Hello,

We make sports goods and want to add a longboard skateboard for people who cruise to work or college and like to carve on the way. It should be a middle-priced board, not a racing one. We expect to sell 10,000 a year.

Riders weigh up to 100 kg. They push with one foot, roll off kerbs, and ride on cracked and wet paving. The board then lies in a damp shed or a car at 40 °C. The standing surface must grip a wet shoe and be no more than 145 mm above the road. At its widest it should give at least 220 mm to stand on, with 100 mm of deck behind the rear wheels for a foot that lifts the nose.

It has to turn round on a footpath: a radius of 1.5 m or less at 15° of lean. It must lean at least 20° each way without a wheel touching the deck.

For lockers and car boots, keep it within 1.1 m long and 280 mm wide. It gets carried upstairs, so 4.7 kg is the limit.

Owners swap parts, so please keep to the common sizes: truck holes at 41.3 x 54 mm, skate bearings of 8 x 22 x 7 mm set 10 mm apart, and 5/16 in axles with 24 threads to the inch. They should be able to adjust the steering, and change its worn soft parts, with ordinary spanners and without unbolting the trucks from the deck.

We assemble by hand. Any heat treatment of non-ferrous parts has to go to an outside firm.

Regards

The designer's answer:

**What the rider does to it**

A 100 kg rider is 1000 N. Standing over one truck, he puts all of it there, 500 N to a wheel. For a kerb I take three times that: 3000 N on a truck, 1500 N on a wheel. The deck's worst case is the same load at mid-span.

**Deck above the wheels, or slung between them**

Hanging the deck through the trucks would put it some 33 mm lower, which helps pushing. But the raised wheels would then stand well above its underside, and each corner would have to be cut away where the rider wants to stand. I put the deck on top. Its grip surface comes to 132 mm, inside the 145 mm.

The wheels are 70 mm across. At 85 mm the axle stands 7.5 mm further from the road and the riser must grow by about 7 mm, which gives 146 mm: too high.

The axles are 711 mm apart. That leaves 164 mm of deck behind the rear wheels. The outline is a pintail 999 mm long and 245 mm wide. The wheels stand about as wide as the deck, and the axle ends make the greatest width, 248 mm.

**Turning lean into steer**

Each hanger swings about a sloping line, from a pivot toward the end of the board through a bushing seat near the axle. The steer follows tan(steer) = tan(slope) x sin(lean). With both axles steering, the radius is half the axle spacing divided by tan(steer).

- A 40° slope gives 355 / 0.217 = 1.64 m at 15° of lean, which misses.
- A 50° slope gives 355 / 0.308 = 1.15 m.

I take 50°. The kingpin crosses the line at a right angle, and the two trucks are mirrored so that both axles follow one arc.

**Keeping the wheels off the deck**

The hanger can swing 36.5° each way. Since tan(lean) = cos 50° x tan(swing), that is 25° of lean. At that point a wheel stands 11 mm above the baseplate's mounting face, so a riser is needed. One of 12.7 mm leaves only about 2 mm under a flat deck, and a hard landing can squeeze the bushings by as much. Shallow wells of 41 mm radius, cut round the raised axle line, bring the gap to 6 mm. They are 8 to 9 mm deep at the rail, close to the trucks, where a rider at mid-span bends the deck little.

**Bushings that centre, and a stop behind them**

Two polyurethane (TPU) bushings of 93A sit on the kingpin, one each side of the hanger's web. They are springs and dampers in one and do not rust. Each is squeezed by 1.2 mm. With 1000 N on a truck, 1000 x cos 50° x 66/44 = 964 N reaches the seat, shared by the pair. At an assumed modulus of 40 MPa each bushing is preloaded by about 1.1 kN, so neither goes slack.

The rim of the large cup washer meets the hanger at 36.5° as a backstop. There the hanger's 17.5 mm hole still clears the kingpin by 1.5 mm.

For a bushing change the kingpin's head is held between two cheeks, so one spanner turns the nut. The pivot enters its cup by only 10 mm, so the hanger tips out and lifts off while the baseplate stays bolted.

A cup pressed into its blind socket would have to be prised out. So it slips in with 0.1 mm of play, and the pivot holds it there. Its 24 mm rim overhangs the socket's rounded edge, for fingers to pull. The rim is 1 mm thick and open to 14 mm, round a pivot of 12 mm, which leaves the hanger room to swing and to tip out.

**A deck that should bend and not break**

The moment is 3000 N x 711 mm / 4 = 533 Nm. A 15 mm deck has a section modulus of about 8,900 mm³ at mid-span, so it sees 60 MPa, or up to about 85 MPa in the face plies if the cross plies carry nothing. Common plywood breaks near 30 MPa. Hard maple breaks near 109 MPa dry and 65 MPa soaked, so the blank is nine maple plies, seven of them lengthwise. A damp deck may still fail: its strength at shed moisture has to be measured, and the deck thickened if that is under 85 MPa. A 12 mm deck would come to 93 MPa before any allowance for cross plies. An 18 mm deck would add 0.4 kg and use up nearly all the mass in hand.

It is routed from a flat pressed blank and lacquered. Grit-coated PVC film gives the grip. It is die-cut in six panels, which meet at joints of 0.5 mm and run out to the deck's rounded edge. A border of 11.5 mm and bands of 8 mm between the panels would make a pattern, but leave smooth lacquer under a wet shoe.

**Light trucks, and what a kerb does to them**

Iron is cheap and strong. But the hanger barrels and baseplate flanges alone hold about 165 cm³ between them, and in iron they would add about 0.74 kg, which breaks the limit. Both castings are aluminium A356.

At 20,000 of each a year, permanent dies pay. I choose gravity rather than pressure casting, because trapped gas would blister in heat treatment. The dies ask for 3° of draft, fillets, and feeders on heavy places.

The temper matters. I estimate about 115 MPa at the hanger's bushing seat in a kerb landing, against a yield of about 185 MPa in T6 and 90 MPa as cast. So both castings go to an outside heat treater.

The axle is 42CrMo4 steel, knurled and cast into the hanger. It is tempered at 600 °C, above the casting's solution heat, which therefore does not soften it. The melt, near 700 °C, still may. A landing centred on the tread gives 1500 N x 9.8 mm / 49 mm³ = 300 MPa at the hanger's end.

**Wheels and their bearings**

The tyre is cast polyurethane rubber, 78A, soft enough for cracked paving. It is cast round a moulded core that holds two bearings. Plain nylon swells in a warm, damp place and lets a bearing go, so the core is PA6-GF30. Its seats are 21.9 ±0.07 mm, 0.03 to 0.17 mm tight.

A 10 mm shoulder between the bearings matches the spacer. The axle nut therefore clamps inner rings, spacer and speed rings into one column, and its force passes by the balls.

**Moulded, pressed and bought pieces**

Risers (PP-GF30), bushings and pivot cups (TPU) are injection moulded. Cup washers are blanked and dished from S355 steel and zinc plated. Bearings, spacers, speed rings, kingpins, bolts and lock nuts are bought in standard sizes.

**Putting it together by hand**

1. Stick the grip panels to the deck.
2. Press a kingpin into each baseplate.
3. Bolt on risers and baseplates while a socket has a straight way to all the nuts.
4. Slip in the pivot cup, add the large washer and barrel bushing, tip the hanger over the kingpin and into its cup, then fit the cone bushing, small washer and nut.
5. Press the bearings into each wheel with the spacer between, and fit the wheels between speed rings.

**Check against the brief**

- Length and width: met, 999 of 1,100 mm and 248 of 280 mm.
- Standing width: met, 245 mm over the deck and 235 mm over the grip, for 220 mm.
- Grip under a wet shoe: the film covers the flat top. Only the rounded edge, 5 to 6 mm wide, the 0.5 mm joints and the bolt heads in their 11 mm holes stay smooth. The film's own grip is to be tested.
- Deck behind the rear wheels: met, 164 mm for 100 mm.
- Height: met, 132 of 145 mm.
- Mass: met. The budget is 4.0 kg; the pieces add up nearer 4.2 kg of the 4.7 kg allowed, to be weighed on the first boards.
- Turning: met, 1.15 m at 15° of lean, within 1.5 m.
- Lean: met, 25° each way for 20°, with 6 mm of clearance. How far a heavy rider leans it depends on the bushings: I estimate 20° with his weight 100 mm off centre, to be tested.
- Common sizes: met, with holes at 41.3 x 54 mm, 8 x 22 x 7 mm bearings 10 mm apart and 5/16-24 axles.
- Steering service: met for the setting and the bushings, with one spanner at the kingpin nut. Not shown for the pivot cups, which should pull out by their rims once the hanger is off: moulding spread and powder coat can use up their 0.1 mm of play, so the socket must be masked and the cup toleranced.
- Hand assembly: met, with a hand press for kingpins and bearings.
- 100 kg rider: met by calculation when standing, at 28 MPa in the deck (65 soaked), 38 in the hanger (185) and 340 in the axle (900).
- Kerbs: not met yet by the axle, nor shown for a damp deck. A landing on the outer edge of one wheel would put about 1,000 MPa in the axle's skin (1500 N x 33 mm / 49 mm³), which yields near 900 MPa and may leave a slight bend. The axle folds only when it yields right through, at 900 MPa x 7.94³ / 6 mm³ = 75 Nm, and this landing brings 50 Nm. To stay under yield, the tread must end within 29 mm of the hanger, or the steel must be stronger. Its strength once cast in, and how straight it stays, have to be tested.
- Wet and heat: not met yet by the bearings, the rest to be tested. The castings are powder coated and the steel parts plated or stainless, except the bearings, whose shields let water in: they must become rubber-sealed 608s.
- Price: not costed, which has to be done before release.

Weak spots that stay open:

- The castings depend on the outside temper, and the deck on real maple.
- The tightest bearing seats load the core's weld line heavily, so first samples need a look there.
- The loosest seats may lose their grip when warm and damp. The shoulder and axle nut then still keep the bearing in place. If either limit fails, the ±0.07 mm must narrow.

design.py (build123d, millimetres) builds the pieces and their assembly, and ends with product, the parts list, where each made piece names the folder of its shop programs. Its other words: bodies: what moves as one, the first standing still; joins: how the copies of a body hold; joints: a tree, each at 0 in the pose drawn; stops: copies that meet at the end of a range; rolls: how it runs on the floor; springs: their two ends; order: each copy with the way it comes from, and how far; show: about six seconds of the product at work; along: threaded on before the wire is fixed; carries: the load of its use; yearly: how many are made in a year; spec: the ratings, loads, sizes and flows of such a product; tolerances: datums, sizes and fits that matter, by piece.

FILE: design.py
"""Pintail longboard: a flat plywood deck on two reverse-kingpin trucks."""
from math import cos, radians, sin, tan

from build123d import *


# Deck, nose toward +y
deck_length = 1000
deck_thick, deck_edge = 15, 5
rail_arcs = [(25, 45), (225, 24), (810, 22)]  # radius and turn of each arc, from the nose back
tail_width, tail_angle, tail_corner, tail_tip = 90, 18, 8, 20
truck_y = [414, -303]
bolt_pattern = (41.3, 54)  # standard short truck pattern, 1 5/8 x 2 1/8 in
bolt_hole = 5.2
well_d, well_reach = 82, 170  # wheel wells in the underside, round the raised wheels at full lean

# Grip tape: six die-cut panels that meet at narrow joints and run out to the deck's rounded edge, so that no smooth deck lies underfoot
grip_thick, grip_hole = 0.8, 11  # the holes leave room round the bolt heads
grip_border, grip_tail_border, grip_tail_width = deck_edge, 6.2, 81
wave_y, wave_pitch, wave_count = -176, 68, 5
wave_step, wave_height, wave_radius, wave_gap = 36, 19, 21, 0.5

# Bought fasteners: diameter and pitch of the thread, then the other sizes
bolt_d, bolt_pitch, bolt_length = 4.83, 25.4 / 32, 44.45  # 10-32 UNF x 1 3/4 in, shank
bolt_head, bolt_cone, bolt_socket = 9.8, 82, 3.2
kingpin_d, kingpin_pitch, kingpin_length = 9.53, 25.4 / 24, 69.85  # 3/8-24 UNF x 2 3/4 in
kingpin_flats, kingpin_head, kingpin_thread = 14.3, 6, 25
knurl_d, knurl_length = 9.64, 12  # straight knurl under the head, 9.9 over its teeth and drawn plain at their mean diameter
bolt_nut, axle_nut, kingpin_nut = (9.5, 6), (12.7, 8.7), (kingpin_flats, 7.2)  # across flats and height

# Steering; the hanger lies with its axle on x, its pivot toward +y and the kingpin along z
pivot_angle, swing = 50, 36.5  # slope of the pivot axis, and the hanger's whole turn, which leans the deck 25 degrees
axle_y, pivot_drop = -3, 13  # axle from the middle of the bolts, pivot tip under the mounting face
seat_y, pivot_y = 22, 72  # from the axle
pivot_d, pivot_depth = 12, 10  # short, so that the hanger tips out of its cup and lifts off the kingpin
tilt_centre, tilt_angle = (pivot_y - 8, -14), 42  # y and z of the line that it tips about, and how far
spine_d, spine_angle, pivot_root = 14, 15, 10  # the pivot flares through a radius into a spine
hanger_width, barrel_end, barrel_middle = 176, 16, 25
yoke_thick, yoke_neck, yoke_angle, yoke_flare, yoke_edge = 12, 10, 29, 45, 3.5  # flat and wide, to swing under the cup washers
seat_d, web, web_hole, web_edge = 25.5, 4, 17.5, 1.2  # the hole clears the kingpin by 1.5 at the end of the swing
bushing_d, cone_d, bushing_height, bushing_bore, bushing_edge = 25, 22, 17, 9.6, 2.5
preload = 1.2  # each bushing is squeezed this much, so neither goes slack with the whole rider on one truck
washer_thick, washer_hole, washer_bend, washer_angle, washer_lip = 1.5, 9.8, 3, 45, 0.3  # a shallow cup leaves the hanger room to swing
socket_d, socket_depth, drill_point = 16, 8.5, 118  # the pivot cup's drilled socket
cup_play, cup_slip = 0.1, 0.1  # the pivot's powder coat takes up the play; loose in the socket, where the pivot holds it
cup_rim_d, cup_rim_bore, cup_rim = 24, 14, 1  # overhangs the boss's rounded edge, to pull the cup by; open wide, so that the pivot can tip out

# Baseplate and riser, origin in the middle of the bolts, pivot toward +y
plate_width, plate_back, plate_front, plate_nose, nose_width, plate_corner = 60, -37, 36, 60, 22, 6
flange, boss_d, boss_edge, boss_reach = 5, 24, 1.5, 80
tower_wall, kingpin_hole, head_room, cheek_draft = 22, 9.55, 14.7, 1.5
riser_thick, riser_wall, riser_boss, riser_hole = 12.7, 2.5, 10, 5.6
riser_rib, riser_fillet = 2, 0.7
cast_draft, cast_fillet, mould_draft = 3, 2, 1

# Axle and wheel, origin between the bearings, outer side toward +z
axle_d, axle_pitch, axle_length = 7.94, 25.4 / 24, 248  # 5/16 in with 5/16-24 UNF ends
axle_thread, axle_knurl = 12, 60
bearing_bore, bearing_d, bearing_width, race_d = 8, 22, 7, 12.5  # 608 bearing
spacer_d, spacer_length, ring_d, ring_thick, axle_hole = 12, 10, 12, 0.8, 8.3  # stock spacer and speed ring for 608 bearings
wheel_d, wheel_width, wheel_edge = 70, 52, 2.5
wheel_face, dish_d = 23, 56
core_d, core_bore, bearing_grip, core_chamfer = 27, 19.5, 0.1, 0.4
seat_band = 0.07  # each way on the moulded bearing seats, so that the widest still grips
rib_d, rib_thick, key_d, key_circle, key_count = 42, 2.5, 3.5, 35, 8

# Sizes that follow from these
core_length = spacer_length + 2 * bearing_width
bushing_z = web / 2 - preload
washer_z = bushing_z + bushing_height
tower_z = washer_z + washer_thick
mouth_y = pivot_y - pivot_depth
axle_drop = pivot_drop + pivot_y * sin(radians(pivot_angle))
deck_z = wheel_d / 2 + axle_drop + riser_thick
hanger_place = Pos(0, axle_y, -axle_drop) * Rot(pivot_angle, 0, 0)
tower_face = Plane(hanger_place * Pos(0, seat_y, tower_z))
socket_mouth = Plane(hanger_place * Pos(0, mouth_y, 0) * Rot(-90, 0, 0) * Rot(0, 0, 180))
bolt_spots = [(x * bolt_pattern[0] / 2, y * bolt_pattern[1] / 2) for x, y in ((1, 1), (-1, 1), (-1, -1), (1, -1))]
deck_holes = [(x, middle + y) for middle in truck_y for x, y in bolt_spots]
truck_places = [Pos(0, y, -riser_thick) * Rot(0, 0, turn) for y, turn in zip(truck_y, (0, 180))]  # from the deck's underside
wells = [Plane(truck * hanger_place * Rot(0, way * (90 - swing), 0)) for truck in truck_places for way in (1, -1)]  # z runs up the swung axle


def board_outline(border=0, tail_border=0, width=tail_width):
    """The deck's outline with a sharp tail, drawn in by the borders."""
    with BuildSketch() as outline:
        with BuildLine():
            point, way = (0, deck_length / 2 - border), (1, 0)
            for radius, turn in rail_arcs:
                arc = JernArc(point, way, radius - border, -turn)
                point, way = arc @ 1, arc % 1
            tip = Vector(0, tail_border - deck_length / 2)
            corner = tip + Vector(1, tan(radians(tail_angle))) * width / 2
            TangentArc(point, corner, tangent=way)
            Line(corner, tip)
            mirror(about=Plane.YZ)
        make_face()
    return outline.sketch


def deck_outline():
    with BuildSketch() as outline:
        add(board_outline())
        fillet(outline.vertices().sort_by(Axis.Y)[1:3], tail_corner)
        fillet(outline.vertices().sort_by(Axis.Y)[0], tail_tip)
    return outline.sketch


def make_deck():
    """Routed from a flat blank of maple plywood."""
    with BuildPart() as deck:
        extrude(deck_outline(), deck_thick, dir=(0, 0, 1))
        fillet(deck.edges().filter_by(Plane.XY), deck_edge)
        with Locations([(x, y, deck_thick) for x, y in deck_holes]):
            CounterSinkHole(bolt_hole / 2, bolt_head / 2, counter_sink_angle=bolt_cone)
        with Locations(wells):
            Cylinder(well_d / 2, well_reach, align=(Align.CENTER, Align.CENTER, Align.MIN), mode=Mode.SUBTRACT)
    return deck.part


def make_grip(panel):
    """The panels count from 0 at the nose."""
    with BuildSketch() as wave:
        with BuildLine():
            FilletPolyline([(k * wave_step, k % 2 * wave_height) for k in range(-4, 5)], radius=wave_radius)
            offset(amount=wave_gap / 2)
        make_face()
    with BuildSketch() as panels:
        add(board_outline(grip_border, grip_tail_border, grip_tail_width))
        with Locations([(0, wave_y - k * wave_pitch) for k in range(wave_count)]):
            add(wave.sketch, mode=Mode.SUBTRACT)
        with Locations(deck_holes):
            Circle(grip_hole / 2, mode=Mode.SUBTRACT)
    with BuildPart() as grip:
        extrude(panels.faces().sort_by(Axis.Y, reverse=True)[panel], grip_thick, dir=(0, 0, 1))
    return grip.part


def plate_outline():
    with BuildSketch() as outline:
        side = [(plate_width / 2, plate_back), (plate_width / 2, plate_front), (nose_width / 2, plate_nose)]
        Polygon(*side, *[(-x, y) for x, y in reversed(side)], align=None)
        fillet(outline.vertices(), plate_corner)
    return outline.sketch


def make_riser():
    """A ribbed tray; its floor lies on the baseplate."""
    with BuildPart() as riser:
        extrude(plate_outline(), riser_thick, taper=-mould_draft)
        with BuildSketch(Plane.XY.offset(riser_thick)):  # pockets
            add(plate_outline())
            offset(amount=-riser_wall)
            with GridLocations(0, bolt_pattern[1] / 2, 1, 3):
                Rectangle(plate_width, riser_rib, mode=Mode.SUBTRACT)
            Rectangle(riser_rib, 2 * plate_nose, mode=Mode.SUBTRACT)
            with Locations(bolt_spots):
                Circle(riser_boss / 2, mode=Mode.SUBTRACT)
        extrude(amount=riser_wall - riser_thick, taper=mould_draft, mode=Mode.SUBTRACT)
        fillet(riser.faces().filter_by(Plane.XY).group_by(Axis.Z)[1].edges(), riser_fillet)
        with BuildSketch():
            with Locations(bolt_spots):
                Circle(riser_hole / 2)
        extrude(amount=riser_thick, taper=mould_draft, mode=Mode.SUBTRACT)
    return riser.part


def boss():
    """The kingpin's tower, and the pivot's housing: round toward the road, with drafted flanks that run into the flange."""
    with BuildPart() as body:
        with BuildSketch():
            with BuildLine():
                back = CenterArc((0, 0), boss_d / 2, 180 + cast_draft, 180 - 2 * cast_draft)
                Polyline(back @ 1, back @ 1 + back % 1 * boss_reach, back @ 0 - back % 0 * boss_reach, back @ 0)
            make_face()
        extrude(amount=boss_reach)
        fillet(body.edges().group_by(Axis.Z)[0], boss_edge)
    return body.part


def make_baseplate(cored=True, drilled=True):
    """Its mounting face is z = 0; the kingpin stands square to the pivot's axis."""
    with BuildPart() as plate:
        Box(2 * plate_width, 3 * boss_reach, flange, align=(Align.CENTER, Align.CENTER, Align.MAX))
        for face in (tower_face, socket_mouth):
            add(face * boss())
        split(bisect_by=Plane.XY, keep=Keep.BOTTOM)
        fillet(plate.edges().filter_by(Axis.X).sort_by(Axis.Z)[0], cast_fillet)
        foot = plate.faces().filter_by(Plane.XY).sort_by(Axis.Z)[0].inner_wires()[0]
        fillet(foot.edges(), cast_fillet)
        extrude(plate_outline(), axle_drop, dir=(0, 0, -1), taper=cast_draft, mode=Mode.INTERSECT)
        if cored:  # a gabled channel, whose cheeks keep the kingpin's head from turning, so that it needs no spanner
            with BuildSketch(tower_face.offset(tower_wall)) as channel:
                eave = head_room / 2 * tan(radians(30))
                side = [(head_room / 2, -eave), (head_room / 2 + boss_reach * tan(radians(cheek_draft)), boss_reach)]
                Polygon((0, -2 * eave - boss_edge / 3), *side, *[(-x, y) for x, y in reversed(side)], align=None)
                fillet(channel.vertices(), boss_edge)
            extrude(amount=boss_reach, mode=Mode.SUBTRACT)
        if drilled:
            with Locations(bolt_spots):
                Hole(bolt_hole / 2)
            with Locations(tower_face):
                Cylinder(kingpin_hole / 2, 2 * tower_wall + 2, mode=Mode.SUBTRACT)
            add(socket_mouth * socket_plug(socket_d), mode=Mode.SUBTRACT)
    return plate.part


def socket_plug(d):
    """What fills the drilled socket, from its mouth at z = 0."""
    with BuildPart() as plug:
        with BuildSketch(Plane.XZ):
            Polygon((0, 0), (d / 2, 0), (d / 2, socket_depth), (0, socket_depth + socket_d / 2 / tan(radians(drill_point / 2))), align=None)
        revolve(axis=Axis.Z)
    return plug.part


def make_pivot_cup():
    with BuildPart() as cup:
        add(socket_plug(socket_d - cup_slip))
        with BuildSketch():
            Circle(cup_rim_d / 2)
            Circle(cup_rim_bore / 2, mode=Mode.SUBTRACT)
        extrude(amount=-cup_rim)
        Cylinder((pivot_d + cup_play) / 2, 2 * pivot_depth - pivot_d, mode=Mode.SUBTRACT)
        with Locations((0, 0, pivot_depth - pivot_d / 2)):
            Sphere((pivot_d + cup_play) / 2, mode=Mode.SUBTRACT)
    return cup.part


def make_hanger(bored=True):
    """A barrel round the axle, a yoke with two bushing seats, and the pivot; the die parts on z = 0."""
    root_y, flare_y = barrel_end / 2 - 1, mouth_y - 2
    spine_y = flare_y - (spine_d - pivot_d) / 2 / tan(radians(spine_angle))
    with BuildPart() as hanger:
        with BuildSketch() as yoke:
            root_x = yoke_neck / 2 + (flare_y - root_y) * tan(radians(yoke_angle))
            side = [(0.4 * hanger_width, -root_y), (0.4 * hanger_width, root_y), (root_x, root_y), (yoke_neck / 2, flare_y)]
            Polygon(*side, *[(-x, y) for x, y in reversed(side)], align=None)
            fillet(yoke.vertices().group_by(Axis.Y)[1].sort_by(Axis.X)[1:3], yoke_flare)
            fillet(yoke.vertices().group_by(Axis.Y)[-1], yoke_edge + 2)
        extrude(amount=yoke_thick / 2, taper=cast_draft)
        fillet(hanger.edges().group_by(Axis.Z)[-1], yoke_edge)
        mirror(about=Plane.XY)
        with BuildSketch() as barrel:
            with BuildLine():
                end = hanger_width / 2
                ThreePointArc((end, barrel_end / 2), (0, barrel_middle / 2), (-end, barrel_end / 2))
                Polyline((-end, barrel_end / 2), (-end, 0), (end, 0), (end, barrel_end / 2))
            make_face()
            chamfer(barrel.vertices().group_by(Axis.Y)[-1], cast_fillet / 2)
        revolve(axis=Axis.X)
        with BuildSketch() as pivot:
            Polygon((0, seat_y), (spine_d / 2, seat_y), (spine_d / 2, spine_y), (pivot_d / 2, flare_y), (pivot_d / 2, pivot_y - pivot_d / 2), (0, pivot_y - pivot_d / 2), align=None)
            fillet(pivot.vertices().filter_by_position(Axis.Y, spine_y, flare_y), pivot_root)
        revolve(axis=Axis.Y)
        with Locations(Pos(Y=pivot_y - pivot_d / 2)):
            Sphere(pivot_d / 2, rotation=(90, 0, 0))
        for way in (1, -1):  # bushing seats
            with BuildSketch(Plane((0, seat_y, way * web / 2), z_dir=(0, 0, way))):
                Circle(seat_d / 2)
            extrude(amount=barrel_middle, taper=-2 * cast_draft, mode=Mode.SUBTRACT)
        with Locations((0, seat_y)):
            Hole(web_hole / 2)
        for d, radius in ((seat_d, bushing_edge), (web_hole, web_edge)):
            fillet(hanger.edges().filter_by(GeomType.CIRCLE).filter_by(lambda edge: abs(edge.radius - d / 2) < 0.01), radius)
        if bored:
            Cylinder(axle_d / 2, hanger_width, rotation=(0, 90, 0), mode=Mode.SUBTRACT)
    return hanger.part


def make_axle():
    """Hardened and ground; knurled in the middle, to key into the casting."""
    with BuildPart() as axle:
        Cylinder(axle_d / 2, axle_length)
        chamfer(axle.edges().filter_by(GeomType.CIRCLE), 0.6)
    return axle.part


def make_bushing(top_d):
    """Polyurethane 93A, at its free height; it stands on the face that lies in the hanger."""
    with BuildPart() as bushing:
        with BuildSketch(Plane.XZ) as section:
            Polygon((bushing_bore / 2, 0), (bushing_d / 2, 0), (top_d / 2, bushing_height), (bushing_bore / 2, bushing_height), align=None)
            fillet(section.vertices().sort_by(Axis.X)[2:], bushing_edge)
        revolve(axis=Axis.Z)
    return bushing.part


def make_cup_washer(d, hole=washer_hole, lip=washer_lip):
    """The bushing stands on z = 0."""
    with BuildPart() as washer:
        with BuildSketch(Plane.XZ):
            with BuildLine():
                floor = Line((hole / 2, 0), (d / 2 - bushing_edge, 0))
                bend = JernArc(floor @ 1, floor % 1, washer_bend, washer_angle)
                PolarLine(bend @ 1, lip, washer_angle)
                offset(amount=washer_thick, side=Side.RIGHT)
            make_face()
        revolve(axis=Axis.Z)
    return washer.part


def make_wheel_core():
    """Two seats for 608 bearings, moulded to size, with a shoulder as long as the spacer; a pierced rib keys the urethane."""
    with BuildPart() as core:
        with BuildSketch():
            Circle(core_d / 2)
        extrude(amount=core_length / 2, taper=mould_draft)
        with BuildSketch():
            Circle(core_bore / 2)
        extrude(amount=core_length / 2, taper=-mould_draft, mode=Mode.SUBTRACT)
        with Locations((0, 0, core_length / 2)):
            Hole((bearing_d - bearing_grip) / 2, bearing_width)
        chamfer(core.faces().sort_by(Axis.Z)[-1].inner_wires()[0].edges(), core_chamfer)
        mirror(about=Plane.XY)
        with BuildSketch():
            Circle(rib_d / 2)
            Circle(bearing_d / 2, mode=Mode.SUBTRACT)
            with PolarLocations(key_circle / 2, key_count):
                Circle(key_d / 2, mode=Mode.SUBTRACT)
        extrude(amount=rib_thick / 2, both=True)
        fillet(core.edges().filter_by(GeomType.CIRCLE).filter_by(lambda edge: abs(edge.radius - core_d / 2) < 0.1), rib_thick / 3)
    return core.part


def make_wheel(cored=True):
    """Cast polyurethane 78A, dished on both sides."""
    back, hub = wheel_face - wheel_width, core_length / 2
    with BuildPart() as wheel:
        with BuildSketch(Plane.XZ) as section:
            Polygon((0, -hub), (core_d / 2, -hub), (dish_d / 2, back), (wheel_d / 2, back),
                    (wheel_d / 2, wheel_face), (dish_d / 2, wheel_face), (core_d / 2, hub), (0, hub), align=None)
            fillet(section.vertices().sort_by(Axis.X)[4:], wheel_edge)
        revolve(axis=Axis.Z)
        if cored:
            Hole(bearing_d / 2 + 1)
            add(make_wheel_core(), mode=Mode.SUBTRACT)
    return wheel.part


def make_ring(outside, bore, height, edge=0):
    """Spacers, speed rings and the rings of a bearing."""
    with BuildPart() as ring:
        with BuildSketch():
            Circle(outside / 2)
            Circle(bore / 2, mode=Mode.SUBTRACT)
        extrude(amount=height)
        if edge:
            chamfer(ring.edges().filter_by(GeomType.CIRCLE).sort_by(SortBy.RADIUS)[2:], edge)
    return ring.part


def make_bolt():
    with BuildPart() as bolt:
        with BuildSketch(Plane.XZ):
            neck = -(bolt_head - bolt_d) / 2 / tan(radians(bolt_cone / 2))
            Polygon((0, 0), (0, -bolt_length), (bolt_d / 2, -bolt_length), (bolt_d / 2, neck), (bolt_head / 2, 0), align=None)
        revolve(axis=Axis.Z)
        with BuildSketch():
            RegularPolygon(bolt_socket / 2, 6, major_radius=False)
        extrude(amount=-2, mode=Mode.SUBTRACT)
    return bolt.part


def make_kingpin():
    """Its knurl is pressed into the baseplate, so it stays seated when the nut is off."""
    with BuildPart() as kingpin:
        with BuildSketch():
            RegularPolygon(kingpin_flats / 2, 6, major_radius=False, rotation=30)
        extrude(amount=kingpin_head)
        for d, length in ((knurl_d, knurl_length), (kingpin_d, kingpin_length)):
            Cylinder(d / 2, length, align=(Align.CENTER, Align.CENTER, Align.MAX))
        chamfer(kingpin.edges().sort_by(Axis.Z)[0], 0.6)
    return kingpin.part


def make_lock_nut(d, flats, height):
    """A hexagon, and the crown that holds the nylon insert."""
    with BuildPart() as nut:
        Cylinder(0.48 * flats, height, align=(Align.CENTER, Align.CENTER, Align.MIN))
        fillet(nut.edges().sort_by(Axis.Z)[-1], height / 6)
        with BuildSketch():
            RegularPolygon(flats / 2, 6, major_radius=False, rotation=30)
        extrude(amount=0.7 * height)
        Hole(d / 2)
    return nut.part


# Places: the front truck, then the rear one; two wheels on each
flip = Rot(180, 0, 0)
trucks = [Pos(Z=deck_z) * truck for truck in truck_places]
hangers = [truck * hanger_place for truck in trucks]
seats = [hanger * Pos(Y=seat_y) for hanger in hangers]
hubs = [hanger * Rot(0, turn, 0) * Pos(Z=hanger_width / 2 + ring_thick + core_length / 2) for hanger in hangers for turn in (90, -90)]
bolts = [truck * Pos(x, y) for truck in trucks for x, y in bolt_spots]
bearings = [hub * side * Pos(Z=spacer_length / 2) for hub in hubs for side in (flip, Pos())]
grip_place = Pos(Z=deck_z + deck_thick)

if __name__ == "__main__":
    riser, baseplate, pivot_cup, hanger, axle = make_riser(), make_baseplate(), make_pivot_cup(), make_hanger(), make_axle()
    barrel, cone = make_bushing(bushing_d), make_bushing(cone_d)
    large_washer, small_washer = make_cup_washer(bushing_d), make_cup_washer(cone_d)
    wheel, core = make_wheel(), make_wheel_core()
    spacer, speed_ring = make_ring(spacer_d, axle_hole, spacer_length), make_ring(ring_d, axle_hole, ring_thick)
    inner, outer = make_ring(race_d, bearing_bore, bearing_width), make_ring(bearing_d, race_d + 0.5, bearing_width, 0.3)
    assembly = Compound(children=[
        Pos(Z=deck_z) * make_deck(),  # Deck-1
        grip_place * make_grip(0),  # Main grip-1
        grip_place * make_grip(1),  # Grip panel A-1
        grip_place * make_grip(2),  # Grip panel B-1
        grip_place * make_grip(3),  # Grip panel C-1
        grip_place * make_grip(4),  # Grip panel D-1
        grip_place * make_grip(5),  # Tail grip-1
        *[at * riser for at in trucks],  # Riser
        *[at * baseplate for at in trucks],  # Baseplate
        *[at * Pos(Z=riser_thick + deck_thick) * make_bolt() for at in bolts],  # Mounting bolt
        *[at * Pos(Z=-flange) * flip * make_lock_nut(bolt_d, *bolt_nut) for at in bolts],  # Mounting nut
        *[at * socket_mouth.location * pivot_cup for at in trucks],  # Pivot cup
        *[at * hanger for at in hangers],  # Hanger
        *[at * Rot(0, 90, 0) * axle for at in hangers],  # Axle
        *[at * Pos(Z=tower_z + tower_wall) * make_kingpin() for at in seats],  # Kingpin
        *[at * Pos(Z=washer_z) * flip * large_washer for at in seats],  # Large cup washer
        *[at * Pos(Z=bushing_z) * barrel for at in seats],  # Barrel bushing
        *[at * Pos(Z=-bushing_z) * flip * cone for at in seats],  # Cone bushing
        *[at * Pos(Z=-washer_z) * small_washer for at in seats],  # Small cup washer
        *[at * Pos(Z=-tower_z) * flip * make_lock_nut(kingpin_d, *kingpin_nut) for at in seats],  # Kingpin nut
        *[at * wheel for at in hubs],  # Wheel
        *[at * core for at in hubs],  # Wheel core
        *[at * inner for at in bearings],  # Bearing inner ring
        *[at * outer for at in bearings],  # Bearing outer ring
        *[at * Pos(Z=-spacer_length / 2) * spacer for at in hubs],  # Spacer
        *[at * Pos(Z=bearing_width) * speed_ring for at in bearings],  # Speed ring
        *[at * Pos(Z=core_length / 2 + ring_thick) * make_lock_nut(axle_d, *axle_nut) for at in hubs],  # Axle nut
    ])


def thread(male, d, pitch, start, end):
    return {"male": male, "d": d, "pitch": pitch, "from": [0, 0, start], "to": [0, 0, end]}


def made(folder, material, finish, **more):
    return {"folder": folder, "material": material, "finish": finish, **more}


def bought(name, finish, threads):
    return {"bought": name, "material": "steel", "finish": finish, "threads": [threads]}


def put(way, travel, *copies):
    return {"put": list(copies), "from": way, "travel": travel}


def truck_steps(n):
    """Bolts baseplate n on while a socket has a straight way to its nuts, then fits the hanger over the seated kingpin."""
    seat, four = Plane(seats[n - 1]), range(4 * n - 3, 4 * n + 1)
    pivot, kingpin = seat.y_dir, seat.z_dir
    tilt = {"at": (hangers[n - 1] * Pos(0, *tilt_centre)).position, "axis": seat.x_dir, "angle": tilt_angle}
    return [
        {"group": f"baseplate {n}", "steps": [
            {"put": [f"Baseplate-{n}"]},
            put(kingpin, 90, f"Kingpin-{n}")]},
        put(down, 20, f"Riser-{n}"),
        put(down, 40, f"@baseplate {n}"),
        put(up, 50, *[f"Mounting bolt-{k}" for k in four]),
        put(down, 15, *[f"Mounting nut-{k}" for k in four]),
        put(-pivot, 25, f"Pivot cup-{n}"),
        put(-kingpin, 60, f"Large cup washer-{n}"),
        put(-kingpin, 60, f"Barrel bushing-{n}"),
        {"group": f"hanger {n}", "steps": [
            {"put": [f"Axle-{n}"]},
            put(kingpin, 20, f"Hanger-{n}")]},  # it comes from no side: it is cast round the axle
        {"put": [f"@hanger {n}"], "turn": tilt, "path": [-1.5 * pivot, -60 * kingpin]},
        put(-kingpin, 40, f"Cone bushing-{n}"),
        put(-kingpin, 25, f"Small cup washer-{n}"),
        put(-kingpin, 20, f"Kingpin nut-{n}")]

def wheel_steps(n):
    """Fits the bearings to wheel n, and the wheel to its axle."""
    out, near, far = Plane(hubs[n - 1]).z_dir, 2 * n - 1, 2 * n
    return [
        {"group": f"wheel {n}", "steps": [
            {"put": [f"Wheel core-{n}"]},
            put(out, 50, f"Wheel-{n}"),  # it comes from no side: it is cast round the core
            put(-out, 35, f"Bearing inner ring-{near}", f"Bearing outer ring-{near}"),
            put(out, 35, f"Spacer-{n}"),
            put(out, 25, f"Bearing inner ring-{far}", f"Bearing outer ring-{far}")]},
        put(out, 40, f"Speed ring-{near}"),
        put(out, 60, f"@wheel {n}"),
        put(out, 20, f"Speed ring-{far}"),
        put(out, 20, f"Axle nut-{n}")]


def steering(n, on, moves):
    """The hinge of truck n, along the line from its pivot through its bushing seat."""
    return {"name": f"{ends[n]} steer", "type": "hinge", "on": on, "moves": moves, "at": seats[n - 1].position, "axis": Plane(seats[n - 1]).y_dir,
            "range": [-swing, swing],
            "holds_by": [f"Barrel bushing-{n}", f"Hanger-{n}"]}  # it keeps no setting but the middle, to which both bushings press it back


def copies(names, numbers):
    return [f"{name}-{n}" for name in names for n in numbers]


up, down = [0, 0, 1], [0, 0, -1]

grips = ["Main grip", "Grip panel A", "Grip panel B", "Grip panel C", "Grip panel D", "Tail grip"]
ends = {1: "front", 2: "rear"}
corners = {1: "front right", 2: "front left", 3: "rear left", 4: "rear right"}

product = {
    "name": "Pintail longboard",
    "yearly": 10000,
    "pieces": {
        "Deck": made("deck", "plywood", "#007ea6 paint"),  # a blank of nine maple plies, pressed flat
        **{name: made(name.lower().replace(" ", "_"), "PVC", "#222429 plastic") for name in grips},  # grit-coated adhesive film
        "Riser": made("riser", "PP-GF30", "black plastic"),
        "Baseplate": made("baseplate", "aluminium A356", "black paint"),  # A356-T6, sent out to be tempered
        "Hanger": made("hanger", "aluminium A356", "black paint"),  # A356-T6, sent out to be tempered
        "Axle": made("axle", "alloy steel 42CrMo4", "nickel", threads=[
            thread(True, axle_d, axle_pitch, way * (axle_length / 2 - axle_thread), way * axle_length / 2) for way in (1, -1)]),
        "Pivot cup": made("pivot_cup", "TPU", "black plastic"),
        "Barrel bushing": made("barrel_bushing", "TPU", "#e8622c plastic"),
        "Cone bushing": made("cone_bushing", "TPU", "#e8622c plastic"),
        "Large cup washer": made("large_cup_washer", "structural steel S355", "zinc steel"),
        "Small cup washer": made("small_cup_washer", "structural steel S355", "zinc steel"),
        "Wheel": made("wheel", "rubber", "#dcdbd4 plastic"),  # cast polyurethane 78A
        "Wheel core": made("wheel_core", "PA6-GF30", "#dcdbd4 plastic"),  # glass-filled, so that its seats keep their grip when warm and damp
        "Spacer": {"bought": "skate bearing spacer 8 x 12 x 10", "material": "aluminium", "finish": "aluminium"},
        "Speed ring": {"bought": "skate speed ring 8 x 12 x 0.8", "material": "stainless steel", "finish": "stainless steel"},
        "Bearing inner ring": {"bought": "BEARING 608"},  # one greased, shielded bearing, drawn as its two rings
        "Bearing outer ring": {"bought": "BEARING 608"},
        "Mounting bolt": bought("countersunk socket screw 10-32 UNF x 1 3/4 in, black zinc plated", "blackened steel", thread(True, bolt_d, bolt_pitch, -bolt_length / 3, -bolt_length)),
        # In all three lock nuts the last third of the listed thread is the nylon ring
        "Mounting nut": bought("nylon-insert nut 10-32 UNF", "zinc steel", thread(False, bolt_d, bolt_pitch, 0, bolt_nut[1])),
        "Kingpin": bought("knurled press-in kingpin 3/8-24 UNF x 2 3/4 in, grade 8", "zinc steel", thread(True, kingpin_d, kingpin_pitch, kingpin_thread - kingpin_length, -kingpin_length)),
        "Kingpin nut": bought("thin nylon-insert nut 3/8-24 UNF", "zinc steel", thread(False, kingpin_d, kingpin_pitch, 0, kingpin_nut[1])),
        "Axle nut": bought("nylon-insert nut 5/16-24 UNF", "zinc steel", thread(False, axle_d, axle_pitch, 0, axle_nut[1])),
    },
    "bodies": {
        **{f"{end} hanger": copies(["Hanger", "Axle"], [n]) + copies(["Spacer", "Axle nut"], [2 * n - 1, 2 * n])
           + copies(["Bearing inner ring", "Speed ring"], range(4 * n - 3, 4 * n + 1)) for n, end in reversed(ends.items())},
        "deck": copies(["Deck", *grips], [1]) + copies(["Mounting bolt", "Mounting nut"], range(1, 9)) + copies(
            ["Riser", "Baseplate", "Pivot cup", "Kingpin", "Kingpin nut", "Barrel bushing", "Cone bushing", "Large cup washer", "Small cup washer"], ends),
        **{f"{corner} wheel": copies(["Wheel", "Wheel core"], [n]) + copies(["Bearing outer ring"], [2 * n - 1, 2 * n]) for n, corner in corners.items()},
    },
    "joins": [
        *[[f"{name}-1", "Deck-1", "glue"] for name in grips],
        *[[f"Kingpin-{n}", f"Baseplate-{n}", "press"] for n in ends],
        *[[f"Hanger-{n}", f"Axle-{n}", "overmould"] for n in ends],
        *[[f"Wheel-{n}", f"Wheel core-{n}", "overmould"] for n in corners],
        *[[f"Bearing outer ring-{k}", f"Wheel core-{n}", "press"] for n in corners for k in (2 * n - 1, 2 * n)],
    ],
    "joints": [
        steering(2, "rear hanger", "deck"),
        steering(1, "deck", "front hanger"),
        *[{"name": f"{corner} spin", "type": "hinge", "on": f"{corner.split()[0]} hanger", "moves": f"{corner} wheel", "at": hubs[n - 1].position, "axis": [1, 0, 0]}
          for n, corner in corners.items()],
    ],
    # The bushings stiffen as they are squeezed, and hold a 100 kg rider 100 mm off centre at about 30 degrees of swing
    # The washer is only a backstop, where the wheels are still 6 mm clear of their wells
    "stops": [{"joint": f"{end} steer", "at": at, "between": [f"Hanger-{n}", f"Large cup washer-{n}"]} for n, end in ends.items() for at in (-swing, swing)],
    # The bushings are solid urethane springs: the hanger squeezes one side of each, and their rebound centres it
    "springs": [{"copy": f"{name} bushing-{n}", "from": ["deck", (seats[n - 1] * Pos(Z=way * washer_z)).position], "to": [f"{end} hanger", (seats[n - 1] * Pos(Z=way * bushing_z)).position]}
                for name, way in (("Barrel", 1), ("Cone", -1)) for n, end in ends.items()],
    "rolls": {"along": [0, 1, 0], "wheels": [[f"{corner} spin", f"Wheel-{n}"] for n, corner in corners.items()]},
    "order": [
        {"put": ["Deck-1"]},
        put(up, 20, *copies(grips, [1])),
        *[step for n in ends for step in truck_steps(n)],
        *[step for n in corners for step in wheel_steps(n)],
    ],
    "show": [
        {"move": {"roll": 300}, "seconds": 1.5},
        {"move": {"roll": 450, "front steer": swing / 2, "rear steer": swing / 2}, "seconds": 1.2},
        {"move": {"roll": 700, "front steer": -swing / 2, "rear steer": -swing / 2}, "seconds": 2},
        {"move": {"roll": 850, "front steer": 0, "rear steer": 0}, "seconds": 1.3},
    ],
    "carries": [{"on": ["Deck-1"], "newtons": 1000}],  # the rider stands on the grip tape, which only passes the load to the deck
    "tolerances": {"Wheel core": {"features": [
        {"at": [0, 0, way * (spacer_length + bearing_width) / 2], "size": [-seat_band, seat_band]} for way in (1, -1)]}},
    "spec": {"size": [deck_length, 2 * (hubs[0].position.X + wheel_face), None], "grams": 4000},
}
